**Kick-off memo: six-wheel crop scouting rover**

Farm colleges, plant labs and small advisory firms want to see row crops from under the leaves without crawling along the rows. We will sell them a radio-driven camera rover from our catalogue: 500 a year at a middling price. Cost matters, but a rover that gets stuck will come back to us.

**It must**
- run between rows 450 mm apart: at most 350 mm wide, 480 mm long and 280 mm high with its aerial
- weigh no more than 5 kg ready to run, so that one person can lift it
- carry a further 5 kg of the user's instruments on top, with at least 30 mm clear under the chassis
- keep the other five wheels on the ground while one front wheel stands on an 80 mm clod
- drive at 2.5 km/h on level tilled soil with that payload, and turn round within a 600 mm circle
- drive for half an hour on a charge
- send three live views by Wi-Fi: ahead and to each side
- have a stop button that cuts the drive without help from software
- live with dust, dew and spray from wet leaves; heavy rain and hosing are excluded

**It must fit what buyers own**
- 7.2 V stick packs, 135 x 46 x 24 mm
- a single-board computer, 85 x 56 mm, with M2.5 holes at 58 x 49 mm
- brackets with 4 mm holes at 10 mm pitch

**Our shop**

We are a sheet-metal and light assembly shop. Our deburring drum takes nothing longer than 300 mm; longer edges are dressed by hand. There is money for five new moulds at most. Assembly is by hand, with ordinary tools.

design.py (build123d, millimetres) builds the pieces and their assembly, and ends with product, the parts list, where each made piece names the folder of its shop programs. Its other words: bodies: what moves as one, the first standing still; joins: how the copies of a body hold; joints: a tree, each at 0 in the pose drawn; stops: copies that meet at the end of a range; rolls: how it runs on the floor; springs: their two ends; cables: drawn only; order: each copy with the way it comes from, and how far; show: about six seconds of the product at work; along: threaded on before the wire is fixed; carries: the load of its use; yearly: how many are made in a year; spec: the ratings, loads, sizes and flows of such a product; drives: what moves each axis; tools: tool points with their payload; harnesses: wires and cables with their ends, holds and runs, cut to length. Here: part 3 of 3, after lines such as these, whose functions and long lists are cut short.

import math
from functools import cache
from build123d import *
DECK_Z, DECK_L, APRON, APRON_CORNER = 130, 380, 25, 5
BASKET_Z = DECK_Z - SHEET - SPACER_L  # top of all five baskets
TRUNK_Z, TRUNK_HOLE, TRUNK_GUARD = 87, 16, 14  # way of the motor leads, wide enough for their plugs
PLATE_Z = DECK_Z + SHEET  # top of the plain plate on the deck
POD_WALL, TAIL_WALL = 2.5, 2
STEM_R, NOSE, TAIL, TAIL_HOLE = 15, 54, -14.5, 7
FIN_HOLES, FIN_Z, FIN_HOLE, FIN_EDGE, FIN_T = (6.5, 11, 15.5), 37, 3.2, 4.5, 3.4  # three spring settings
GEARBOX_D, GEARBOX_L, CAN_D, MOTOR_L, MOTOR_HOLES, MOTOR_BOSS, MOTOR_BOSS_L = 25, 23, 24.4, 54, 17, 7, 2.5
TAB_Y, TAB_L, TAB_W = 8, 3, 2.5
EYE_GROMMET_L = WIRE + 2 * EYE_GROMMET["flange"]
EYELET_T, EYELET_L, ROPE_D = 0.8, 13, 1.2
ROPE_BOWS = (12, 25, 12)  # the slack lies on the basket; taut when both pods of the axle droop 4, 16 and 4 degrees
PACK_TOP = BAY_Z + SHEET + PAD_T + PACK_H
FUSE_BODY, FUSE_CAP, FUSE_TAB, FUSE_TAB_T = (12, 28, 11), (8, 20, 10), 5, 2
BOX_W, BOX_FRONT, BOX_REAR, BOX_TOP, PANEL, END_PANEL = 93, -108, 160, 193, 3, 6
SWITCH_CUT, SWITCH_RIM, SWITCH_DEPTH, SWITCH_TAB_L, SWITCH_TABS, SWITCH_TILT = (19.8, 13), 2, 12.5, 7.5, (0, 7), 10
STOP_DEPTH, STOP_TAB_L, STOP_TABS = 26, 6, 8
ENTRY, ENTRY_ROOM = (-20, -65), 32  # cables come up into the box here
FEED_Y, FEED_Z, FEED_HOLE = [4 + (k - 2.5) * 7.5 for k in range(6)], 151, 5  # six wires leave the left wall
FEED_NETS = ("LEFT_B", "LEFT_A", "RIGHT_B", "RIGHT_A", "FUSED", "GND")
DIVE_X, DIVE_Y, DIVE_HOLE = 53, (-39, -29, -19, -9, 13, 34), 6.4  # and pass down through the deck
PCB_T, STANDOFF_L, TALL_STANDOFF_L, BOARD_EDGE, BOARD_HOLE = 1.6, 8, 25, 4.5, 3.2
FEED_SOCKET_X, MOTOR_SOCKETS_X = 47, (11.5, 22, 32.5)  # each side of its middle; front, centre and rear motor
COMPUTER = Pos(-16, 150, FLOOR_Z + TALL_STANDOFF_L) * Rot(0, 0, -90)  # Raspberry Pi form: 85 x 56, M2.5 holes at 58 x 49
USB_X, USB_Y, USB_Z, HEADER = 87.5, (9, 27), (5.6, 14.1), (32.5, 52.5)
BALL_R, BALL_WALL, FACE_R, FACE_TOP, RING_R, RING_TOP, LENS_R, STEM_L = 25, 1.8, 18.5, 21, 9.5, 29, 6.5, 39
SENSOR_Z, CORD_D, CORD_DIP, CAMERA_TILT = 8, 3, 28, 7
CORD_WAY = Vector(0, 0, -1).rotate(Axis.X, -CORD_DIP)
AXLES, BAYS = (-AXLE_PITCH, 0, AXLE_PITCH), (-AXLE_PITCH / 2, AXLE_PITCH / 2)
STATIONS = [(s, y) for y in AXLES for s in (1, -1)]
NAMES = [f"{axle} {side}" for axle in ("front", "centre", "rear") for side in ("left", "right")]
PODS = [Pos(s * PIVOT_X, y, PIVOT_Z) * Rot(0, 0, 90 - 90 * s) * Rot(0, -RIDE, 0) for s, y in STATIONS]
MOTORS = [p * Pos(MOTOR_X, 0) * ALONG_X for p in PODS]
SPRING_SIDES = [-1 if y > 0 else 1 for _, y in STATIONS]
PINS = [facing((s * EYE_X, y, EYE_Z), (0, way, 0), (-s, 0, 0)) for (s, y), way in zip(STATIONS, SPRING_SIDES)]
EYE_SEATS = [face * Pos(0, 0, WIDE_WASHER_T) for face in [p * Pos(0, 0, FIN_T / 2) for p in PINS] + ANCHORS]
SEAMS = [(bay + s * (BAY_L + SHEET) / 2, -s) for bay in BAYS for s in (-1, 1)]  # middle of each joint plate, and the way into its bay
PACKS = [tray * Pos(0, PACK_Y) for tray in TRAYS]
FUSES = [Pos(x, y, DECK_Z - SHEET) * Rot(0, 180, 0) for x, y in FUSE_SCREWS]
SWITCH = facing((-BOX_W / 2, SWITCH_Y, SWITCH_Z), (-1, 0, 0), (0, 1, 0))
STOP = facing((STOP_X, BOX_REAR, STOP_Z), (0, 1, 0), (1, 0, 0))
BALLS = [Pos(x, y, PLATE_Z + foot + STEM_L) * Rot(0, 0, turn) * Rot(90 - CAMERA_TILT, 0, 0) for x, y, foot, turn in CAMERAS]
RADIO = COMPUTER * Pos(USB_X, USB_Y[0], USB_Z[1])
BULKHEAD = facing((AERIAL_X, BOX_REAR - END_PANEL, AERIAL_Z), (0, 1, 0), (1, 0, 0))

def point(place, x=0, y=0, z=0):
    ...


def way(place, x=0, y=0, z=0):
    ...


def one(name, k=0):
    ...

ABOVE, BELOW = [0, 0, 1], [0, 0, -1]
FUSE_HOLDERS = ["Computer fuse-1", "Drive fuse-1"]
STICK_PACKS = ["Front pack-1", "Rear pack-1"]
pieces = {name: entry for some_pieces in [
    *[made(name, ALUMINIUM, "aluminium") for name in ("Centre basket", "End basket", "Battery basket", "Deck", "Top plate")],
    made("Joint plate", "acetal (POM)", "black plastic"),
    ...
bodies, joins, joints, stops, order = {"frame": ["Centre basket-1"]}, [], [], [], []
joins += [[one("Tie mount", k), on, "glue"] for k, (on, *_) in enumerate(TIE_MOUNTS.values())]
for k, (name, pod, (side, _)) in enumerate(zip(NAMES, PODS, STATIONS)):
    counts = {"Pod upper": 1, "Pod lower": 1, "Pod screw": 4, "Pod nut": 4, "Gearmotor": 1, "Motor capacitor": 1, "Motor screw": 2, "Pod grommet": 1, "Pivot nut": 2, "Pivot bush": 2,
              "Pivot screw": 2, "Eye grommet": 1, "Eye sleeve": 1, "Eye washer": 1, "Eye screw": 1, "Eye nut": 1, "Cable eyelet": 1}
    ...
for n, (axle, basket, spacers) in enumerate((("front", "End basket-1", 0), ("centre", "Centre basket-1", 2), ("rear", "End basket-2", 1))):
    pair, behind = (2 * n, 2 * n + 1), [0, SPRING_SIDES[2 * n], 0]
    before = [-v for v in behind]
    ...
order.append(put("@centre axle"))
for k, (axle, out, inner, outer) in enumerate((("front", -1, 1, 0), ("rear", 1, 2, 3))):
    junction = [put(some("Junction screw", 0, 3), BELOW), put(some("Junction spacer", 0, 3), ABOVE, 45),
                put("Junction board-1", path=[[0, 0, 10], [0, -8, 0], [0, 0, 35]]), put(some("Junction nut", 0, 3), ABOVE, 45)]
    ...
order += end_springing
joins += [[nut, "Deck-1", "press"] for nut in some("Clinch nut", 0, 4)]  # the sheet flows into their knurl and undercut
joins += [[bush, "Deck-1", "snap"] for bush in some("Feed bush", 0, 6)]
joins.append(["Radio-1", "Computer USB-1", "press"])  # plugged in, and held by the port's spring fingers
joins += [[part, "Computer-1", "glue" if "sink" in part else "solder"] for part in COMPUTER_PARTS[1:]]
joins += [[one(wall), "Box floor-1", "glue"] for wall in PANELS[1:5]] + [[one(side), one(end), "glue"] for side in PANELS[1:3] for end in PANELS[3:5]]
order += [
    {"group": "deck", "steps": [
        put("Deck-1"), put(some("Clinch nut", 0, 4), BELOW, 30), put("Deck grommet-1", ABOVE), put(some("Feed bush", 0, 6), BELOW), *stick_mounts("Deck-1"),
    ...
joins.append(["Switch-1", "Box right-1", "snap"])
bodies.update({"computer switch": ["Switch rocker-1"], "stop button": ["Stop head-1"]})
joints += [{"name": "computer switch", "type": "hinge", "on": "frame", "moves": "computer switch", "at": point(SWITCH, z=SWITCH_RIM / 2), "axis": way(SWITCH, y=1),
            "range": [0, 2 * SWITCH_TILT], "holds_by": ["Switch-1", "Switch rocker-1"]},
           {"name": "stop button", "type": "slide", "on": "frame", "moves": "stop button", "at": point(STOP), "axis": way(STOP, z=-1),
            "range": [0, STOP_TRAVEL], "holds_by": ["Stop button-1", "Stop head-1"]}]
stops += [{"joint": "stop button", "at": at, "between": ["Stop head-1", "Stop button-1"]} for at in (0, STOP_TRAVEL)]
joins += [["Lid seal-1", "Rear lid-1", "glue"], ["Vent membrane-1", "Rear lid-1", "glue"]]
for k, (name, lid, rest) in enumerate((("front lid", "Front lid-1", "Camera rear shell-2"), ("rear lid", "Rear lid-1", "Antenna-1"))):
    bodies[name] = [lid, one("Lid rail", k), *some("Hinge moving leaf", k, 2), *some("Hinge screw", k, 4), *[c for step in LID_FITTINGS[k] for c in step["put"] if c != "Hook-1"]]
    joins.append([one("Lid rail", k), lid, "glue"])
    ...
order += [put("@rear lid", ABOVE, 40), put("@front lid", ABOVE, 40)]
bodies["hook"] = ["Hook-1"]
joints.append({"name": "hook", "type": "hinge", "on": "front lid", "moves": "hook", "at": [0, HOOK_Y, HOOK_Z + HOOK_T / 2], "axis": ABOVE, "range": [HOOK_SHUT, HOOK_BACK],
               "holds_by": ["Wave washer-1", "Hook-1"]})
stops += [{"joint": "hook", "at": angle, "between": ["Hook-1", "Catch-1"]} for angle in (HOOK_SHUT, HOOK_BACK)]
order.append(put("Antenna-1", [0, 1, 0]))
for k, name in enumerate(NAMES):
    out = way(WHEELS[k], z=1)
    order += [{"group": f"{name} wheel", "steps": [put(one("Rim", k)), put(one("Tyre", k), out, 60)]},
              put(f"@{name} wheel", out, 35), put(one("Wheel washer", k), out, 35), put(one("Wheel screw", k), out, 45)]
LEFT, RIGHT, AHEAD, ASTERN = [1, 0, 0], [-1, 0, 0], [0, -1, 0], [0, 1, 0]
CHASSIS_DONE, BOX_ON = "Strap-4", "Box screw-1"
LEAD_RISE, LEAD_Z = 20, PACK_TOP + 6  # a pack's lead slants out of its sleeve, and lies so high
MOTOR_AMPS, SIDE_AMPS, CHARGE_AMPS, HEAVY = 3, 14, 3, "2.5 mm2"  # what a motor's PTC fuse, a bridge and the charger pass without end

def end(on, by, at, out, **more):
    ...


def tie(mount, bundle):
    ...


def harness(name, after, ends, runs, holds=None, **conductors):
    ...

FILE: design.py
def motor_leads():
    """Each motor has its own pair of leads and its own plug on the junction board. The plug goes on once the leads are through the pod's grommet,
    and passes the holes along the middle of the chassis."""
    ends, runs, wires = {}, [], []
    holds = {f"wall {n + 1}": tie(f"wall {n + 1}", bundle) for n, bundle in enumerate((5.4, 7.4, 5.4, 5.4))}
    holds.update({"fore": {"at": [0, -80, 94], "along": ASTERN}, "aft": {"at": [0, -44, 89], "along": ASTERN}})
    walls = [[0, y, TRUNK_Z + 2] for y, _ in SEAMS]
    for k, (name, pod, (side, y)) in enumerate(zip(NAMES, PODS, STATIONS)):
        bank, wall, x, plug = ("LEFT", "RIGHT")[k % 2], (0, 1, 3)[k // 2], side * MOTOR_SOCKETS_X[k // 2], f"{name} plug"
        ends[name] = end(one("Gearmotor", k), "solder", point(MOTORS[k], z=-MOTOR_L - TAB_L / 2), way(pod, x=-1), row=way(pod, y=1), pitch=2 * TAB_Y, after=one("Gearmotor", k))
        ends[plug] = {"board": "Junction board-1", "ref": f"J{k + 3}", "keyed": "each lead and socket bears its wheel's name", "fitted_in_place": True}
        holds[f"{name} grommet"] = {"by": one("Pod grommet", k), "at": point(pod, TAIL + TAIL_WALL / 2), "along": way(pod, x=1), "after": one("Pod grommet", k)}
        runs += [[name, 8.4, f"{name} grommet"], [f"{name} grommet", 48, [side * 4, y + math.copysign(3, SEAMS[wall][0] - y), 84], f"wall {wall + 1}"],
                 ["fore", 46, [x, -55, 95], plug] if y < 0 else ["aft", 65 if y else 60, [side * 3, -55, 98], [x / 2, -50, 105], [x, -46, 96], plug]]
        wires += [[net, f"{name}.{pin}", f"{plug}.{pin}", f"0.75 mm2 silicone {colour}", MOTOR_AMPS] for pin, net, colour in ((1, f"MOTOR_{k + 1}", "red"), (2, f"{bank}_B", "black"))]
    runs += [["wall 1", 47, walls[0], "fore"], ["wall 4", 114, walls[3], [0, 80, 100], walls[2], "wall 3"], ["wall 3", 52, "wall 2"], ["wall 2", 20, "aft"]]
    return harness("Motor leads", CHASSIS_DONE, ends, runs, holds, wires=wires)


def terminals(pair):
    """Both poles of one of the drive board's terminal blocks, by their nets."""
    return {net: {"board": "Drive board-1", "ref": f"J{pair + 1}", "out": LEFT, "after": BOX_ON} for net in FEED_NETS[2 * pair:2 * pair + 2]}


def dive(k, length, *onward):
    """From a terminal out through the wall, down through the deck, and onward."""
    return [FEED_NETS[k], length, [BOX_W / 2, FEED_Y[k], FEED_Z], [DIVE_X + 2, (FEED_Y[k] + DIVE_Y[k]) / 2, FEED_Z - 6], [DIVE_X, DIVE_Y[k], PLATE_Z + 1], [DIVE_X, DIVE_Y[k], DECK_Z - 3], *onward]


def motor_feed(pair, meeting, *runs):
    """From one bridge to its plug on the junction board, with slack to lift the deck."""
    b, a = FEED_NETS[2 * pair:2 * pair + 2]
    return harness(f"Feed {('left', 'right')[pair]}", CHASSIS_DONE, {**terminals(pair), "plug": {"board": "Junction board-1", "ref": f"J{pair + 1}", "keyed": "each lead and socket bears its side's name"}},
                   list(runs), {"pair": meeting},
                   wires=[[b, f"{b}.1", "plug.1", f"{HEAVY} silicone {'red' if pair else 'black'}", SIDE_AMPS], [a, f"{a}.2", "plug.2", f"{HEAVY} silicone red", SIDE_AMPS]])


def supply(k, name, wire, amps, plug_y, pack_lead, fuse_lead, load, plus, minus, runs, holds):
    """Pack, plug and fuse of one bay, and on from there to the load. The pack's lead lies flat on it, below the springs; the others pass beside them."""
    pack, y = STICK_PACKS[k], point(PACKS[k])[1]
    plug = [-48, plug_y, LEAD_Z]
    fuse_in, fuse_out = (end(FUSE_HOLDERS[k], "lead", point(FUSES[k], FUSE_TAB + FUSE_BODY[0] / 2, s * FUSE_BODY[1] / 2, FUSE_BODY[2] / 2), [0, s, 0]) for s in (1, -1))
    red, black = f"{wire} silicone red", f"{wire} silicone black"
    return [harness(f"{name} pack", CHASSIS_DONE, {"pack": end(pack, "lead", [-18, y, PACK_TOP], way(Rot(-LEAD_RISE, 0, 0), y=-1), row=LEFT, pitch=4.2),
                                                   "plug": end(pack, "XT60", plug, AHEAD, row=RIGHT, mates=f"{name} supply.plug")},
                    [["pack", pack_lead, [-19, plug_y - 14, LEAD_Z], [-34, plug_y - 25, LEAD_Z], "plug"]],
                    wires=[["PACK", "pack.2", "plug.2", f"{HEAVY} silicone red", amps], ["GND", "pack.1", "plug.1", f"{HEAVY} silicone black", amps]]),
            harness(f"{name} supply", "@deck", {"plug": end(pack, "XT60", plug, ASTERN, row=RIGHT, mates=f"{name} pack.plug"), "fuse in": fuse_in, "fuse out": fuse_out, **load},
                    [["plug", fuse_lead, [-52, y + 26, 109], "fuse in"], *runs], holds,
                    wires=[["PACK", "plug.2", "fuse in.1", red, amps], ["FUSED", "fuse out.1", plus, red, amps], ["GND", "plug.1", minus, black, amps]])]


def camera_cable(k, stack, level, outside, rising, last, **holds):
    """Over the deck's edge to a tie under it, and up through the grommet to one on the box's wall; each way starts with its length."""
    camera = end(one("Camera rear shell", k), "lead", point(BALLS[k], *CORD_WAY * BALL_R), way(BALLS[k], *CORD_WAY))
    port = end(one("Computer USB", stack), "USB-A", point(COMPUTER, USB_X, USB_Y[stack], USB_Z[level]), AHEAD, row=LEFT)
    return harness(f"Camera {k + 1}", BOX_ON, {"camera": camera, "port": port}, [["camera", *outside, "deck", *rising, "wall", last, "port"]],
                   {"deck": tie(f"camera {k + 1}", CORD_D), "wall": tie(f"port {k + 1}", CORD_D), **holds},
                   cables=[{"kind": "black USB cable", "d": CORD_D, "from": "camera", "to": "port", "amps": 0.15}])


harnesses = [
    motor_leads(),
    motor_feed(0, {"at": [28, -34, 115], "along": RIGHT}, dive(0, 80, "pair"), dive(1, 80, "pair"), ["pair", 95, [10, -45, 114], [22, -55, 113], [42, -52, 111], "plug"]),
    motor_feed(1, tie("right feed", 7.9), dive(2, 90, [42, -22, 117], "pair"), dive(3, 95, [44, -15, 117], "pair"), ["pair", 105, [-35, -24, 118], [-50, -38, 113], "plug"]),
    *supply(0, "Computer", "AWG16", CHARGE_AMPS, -82, 57, 46, {"board": {"board": "Power board-1", "ref": "J1", "after": BOX_ON}}, "board.1", "board.2",
            [["fuse out", 87, [-56, -108, 116], [-58, -99, 108], [-48, -80, 107], [-28, -67, 108], "riser"], ["plug", 55, [-36, -59, 101], [-22, -63, 106], "riser"],
             ["riser", 85, [-15, -64, 161], [-5, -56, 173], "board"]],
            {"riser": {"at": [ENTRY[0] + 4, ENTRY[1], 119], "along": ABOVE}}),
    *supply(1, "Drive", HEAVY, 2 * SIDE_AMPS, 76, 63, 51, terminals(2), "FUSED.1", "GND.2",
            [["fuse out", 41, [-42, 61, 122], "right"], ["plug", 82, [-47, 101, 101], [-47, 90, 110], [-42, 70, 114], "right"], ["right", 40.5, "left"],
             ["left", 112, [38, 72, 116], [50, 98, 110], [65, 82, 102], "edge"], dive(4, 80, [59, 24, 118], "edge"), dive(5, 67, "edge")],
            {"right": tie("supply right", 7.9), "left": tie("supply left", 7.9), "edge": {"at": [59, 54, 116], "along": ASTERN}}),
    harness("Computer switch", BOX_ON, {"board": {"board": "Power board-1", "ref": "J3"},
                                        **{name: end("Switch-1", "spade 4.8", point(SWITCH, x, 0, -SWITCH_DEPTH - SWITCH_TAB_L), LEFT) for name, x in zip(("out", "in"), SWITCH_TABS)}},
            [["in", 39, [0, -68, 175], "board"], ["out", 46, [3, -76, 175], "board"]],
            wires=[["FUSED", "board.3", "in.1", "AWG18 silicone red", 2], ["VIN", "out.1", "board.1", "AWG18 silicone red", 2]]),
    harness("Stop", "Drive board-1", {"button": end("Stop button-1", "solder", point(STOP, z=-STOP_DEPTH - STOP_TAB_L / 2), AHEAD, row=LEFT, pitch=STOP_TABS),
                                      "board": {"board": "Drive board-1", "ref": "J5"}}, [["button", 90, [10, 90, 146], "board"]],
            wires=[["RUN", "button.2", "board.1", "AWG24 silicone orange", 0.01], ["GND", "button.1", "board.2", "AWG24 silicone black", 0.01]]),
    camera_cable(0, 1, 1, [150, [4, -124, 160], [26, -114, 162], [48, -112, 152], [60, -96, 148], [68, -82, 136]], [138, [22, -66, 118], [-12, -62, 117], [-20, -66, 132], [-29, -66, 162]], 105),
    camera_cable(1, 0, 0, [74, [14, -128, 144], [-4, -119, 139], "plate", 108, [-53, -102, 139], [-64, -80, 142], [-72, -63, 133]], [80, [-34, -63, 119], [-24, -65, 132]], 90,
                 plate=tie("plate", CORD_D)),
    camera_cable(2, 1, 0, [176, [-4, -136, 150], [14, -119, 156], [30, -114, 157], [48, -112, 147], [56, -88, 150], [68, -68, 137]], [135, [10, -63, 121], [-12, -58, 118], [-20, -59, 135], [-28, -65, 160]], 105),
    harness("Computer", BOX_ON, {"header": end("Computer header-1", "Dupont 2x7", point(COMPUTER, HEADER[0] - 6.5 * 2.54, HEADER[1], PCB_T + 2.5), ABOVE, row=AHEAD),
                                 "power": {"board": "Power board-1", "ref": "J2"}, "link": {"board": "Drive board-1", "ref": "J4"}},
            [["header", 45, [38, 122, 185], "rear"], ["rear", 60, "ports", 60, [-25, 58, 178], "link"], ["rear", 97, "front", 68, [30, -38, 176], "power"]],
            {"rear": tie("rear", 5.2), "front": tie("front", 4.6), "ports": {"by": "tape", "on": "Computer USB-1", "at": point(COMPUTER, USB_X - 9, USB_Y[0], 18.8), "along": LEFT}},
            wires=[[net, f"header.{pin}", to, f"AWG{gauge} silicone {colour}", amps] for net, pin, to, gauge, colour, amps in (
                ("+5V", 2, "power.3", 22, "red", 1), ("+5V", 4, "power.4", 22, "red", 1), ("GND", 6, "power.1", 22, "black", 1), ("GND", 9, "power.2", 22, "black", 1),
                ("TX>RX", 8, "link.2", 26, "yellow", 0.01), ("RX>TX", 10, "link.3", 26, "green", 0.01), ("GND", 14, "link.1", 26, "black", 0.01),
                ("LOW", 11, "power.5", 26, "white", 0.01), ("HALTED", 13, "power.6", 26, "blue", 0.01))]),
    harness("Antenna", "Radio-1", {"radio": end("Radio-1", "SMA", point(RADIO, 44), AHEAD), "socket": end("Antenna socket-1", "lead", point(BULKHEAD, z=-8), AHEAD)},
            [["radio", 90, [-24, -12, 178], "wall", 116, "socket"]], {"wall": tie("antenna", 1.8)},
            cables=[{"kind": "coax", "d": 1.8, "from": "radio", "to": "socket"}])]


def travel_cable(axle):
    first, last = ([f"{NAMES[k]} pod", point(PINS[k], EYELET_L, 0, -FIN_T / 2 - 1.6), RIGHT] for k in (2 * axle, 2 * axle + 1))
    return {"d": ROPE_D, "finish": "stainless steel", "through": [first, ["frame", [0, AXLES[axle] - SPRING_SIDES[2 * axle] * ROPE_BOWS[axle], BASKET_Z + ROPE_D], RIGHT], last]}


def crossing_clods(roll, *swings):
    return {"move": {"roll": roll, **{f"{name} swing": angle for name, angle in zip(NAMES, swings)}}, "seconds": 1.2, "steady": True}


product = {
    "name": "Six-wheel crop scouting rover",
    "yearly": 500,
    "pieces": pieces,
    "bodies": bodies,
    "joins": joins,
    "joints": joints,
    "stops": stops,
    # A quarter of the stall torque without end; 160 rpm is 3.6 km/h unloaded.
    "drives": [{"joint": f"{name} wheel", "by": [one("Gearmotor", k), one("Gearmotor shaft", k)], "rated": 0.27, "peak": 1.08, "speed": 960} for k, name in enumerate(NAMES)],
    "rolls": {"along": [0, -1, 0], "wheels": [[f"{name} wheel", one("Tyre", k)] for k, name in enumerate(NAMES)]},
    "springs": [{"copy": copy, "from": [f"{NAMES[a]} pod", point(EYE_SEATS[a], z=EYE_GROMMET_L / 2)],
                 "to": [f"{NAMES[b]} pod" if b < 6 else "frame", point(EYE_SEATS[b], z=EYE_GROMMET_L / 2)]}
                for copy, a, b in (("End spring-1", 0, 1), ("End spring-2", 4, 5), ("Left spring-1", 2, 6), ("Right spring-1", 3, 7))],
    # VBAT, 7.2 V, 8.9 A ahead with the payload, 25 A in a laden skid turn, 40 A stalled: rear pack, XT60 and 30 A fuse to the drive board, by "Drive supply".
    # Its 2.5 mm2 silicone wire and that of the feeds bear 31 A without end; the fuse passes 40 A for longer than the controller's 2 s.
    # Stop button: its NC contact, by "Stop", holds the drive board's main MOSFETs on. Pressed, or with its lead broken, it cuts VBAT; it is the drives' switch too.
    # VIN, 7.2 V, 1.5 A: front pack, XT60 and 5 A fuse to the power board, by "Computer supply", and through "Computer switch".
    # Charging, 3 A: each pack by an XT30 socket on its board, under the lids, behind its fuse and ahead of its switch.
    # 5 V, 2 A: power board to the computer's header, by "Computer", which also carries the UART to the drive board.
    # The power board warns the computer at 6.5 V, cuts it off once it has halted or at 6.0 V, and stays off until it is switched off and on.
    # 3.3 V, 7 mA: each of those two boards has a regulator for its controller.
    # Motors: one 20 A bridge a side, by "Feed left" and "Feed right" to the junction board and on by "Motor leads". They have no brakes or encoders.
    # Each has a PTC fuse there, which holds 3 A and cuts a jammed motor's 6.6 A off in some ten seconds.
    # Against a lasting overload the controller holds each side to 6 A rms over any minute, 2 A a motor.
    # The controller reads VBAT: it holds the motors to 7.5 V on a fresh pack, and stops them on a flat one.
    # Cameras, 5 V 0.15 A each: the computer's USB ports, by "Camera 1" to "Camera 3". Radio: the fourth port, and "Antenna".
    "cables": [travel_cable(axle) for axle in range(len(AXLES))],
    "harnesses": harnesses,
    "order": order,
    "show": [crossing_clods(150, 0, 0, 0, 0, 0, 0), crossing_clods(300, 22, -22, 0, 0, 0, 0), crossing_clods(450, 0, 0, 20, -12, 0, 0),
             crossing_clods(600, -22, 19, 0, -16, 20, -22), crossing_clods(750, 0, 0, -8, 18, 0, 0), crossing_clods(900, 0, 0, 0, 0, -18, 18),
             crossing_clods(1050, 0, 0, 0, 0, 0, 0)],
    "tools": [{"on": "Top plate-1", "at": [0, 0, PLATE_Z], "payload_kg": 5}],
    "carries": [{"on": ["Top plate-1"], "newtons": 50}],
    "spec": {"grams": 4600, "size": [420, 300, None], "volts": 7.2},
}
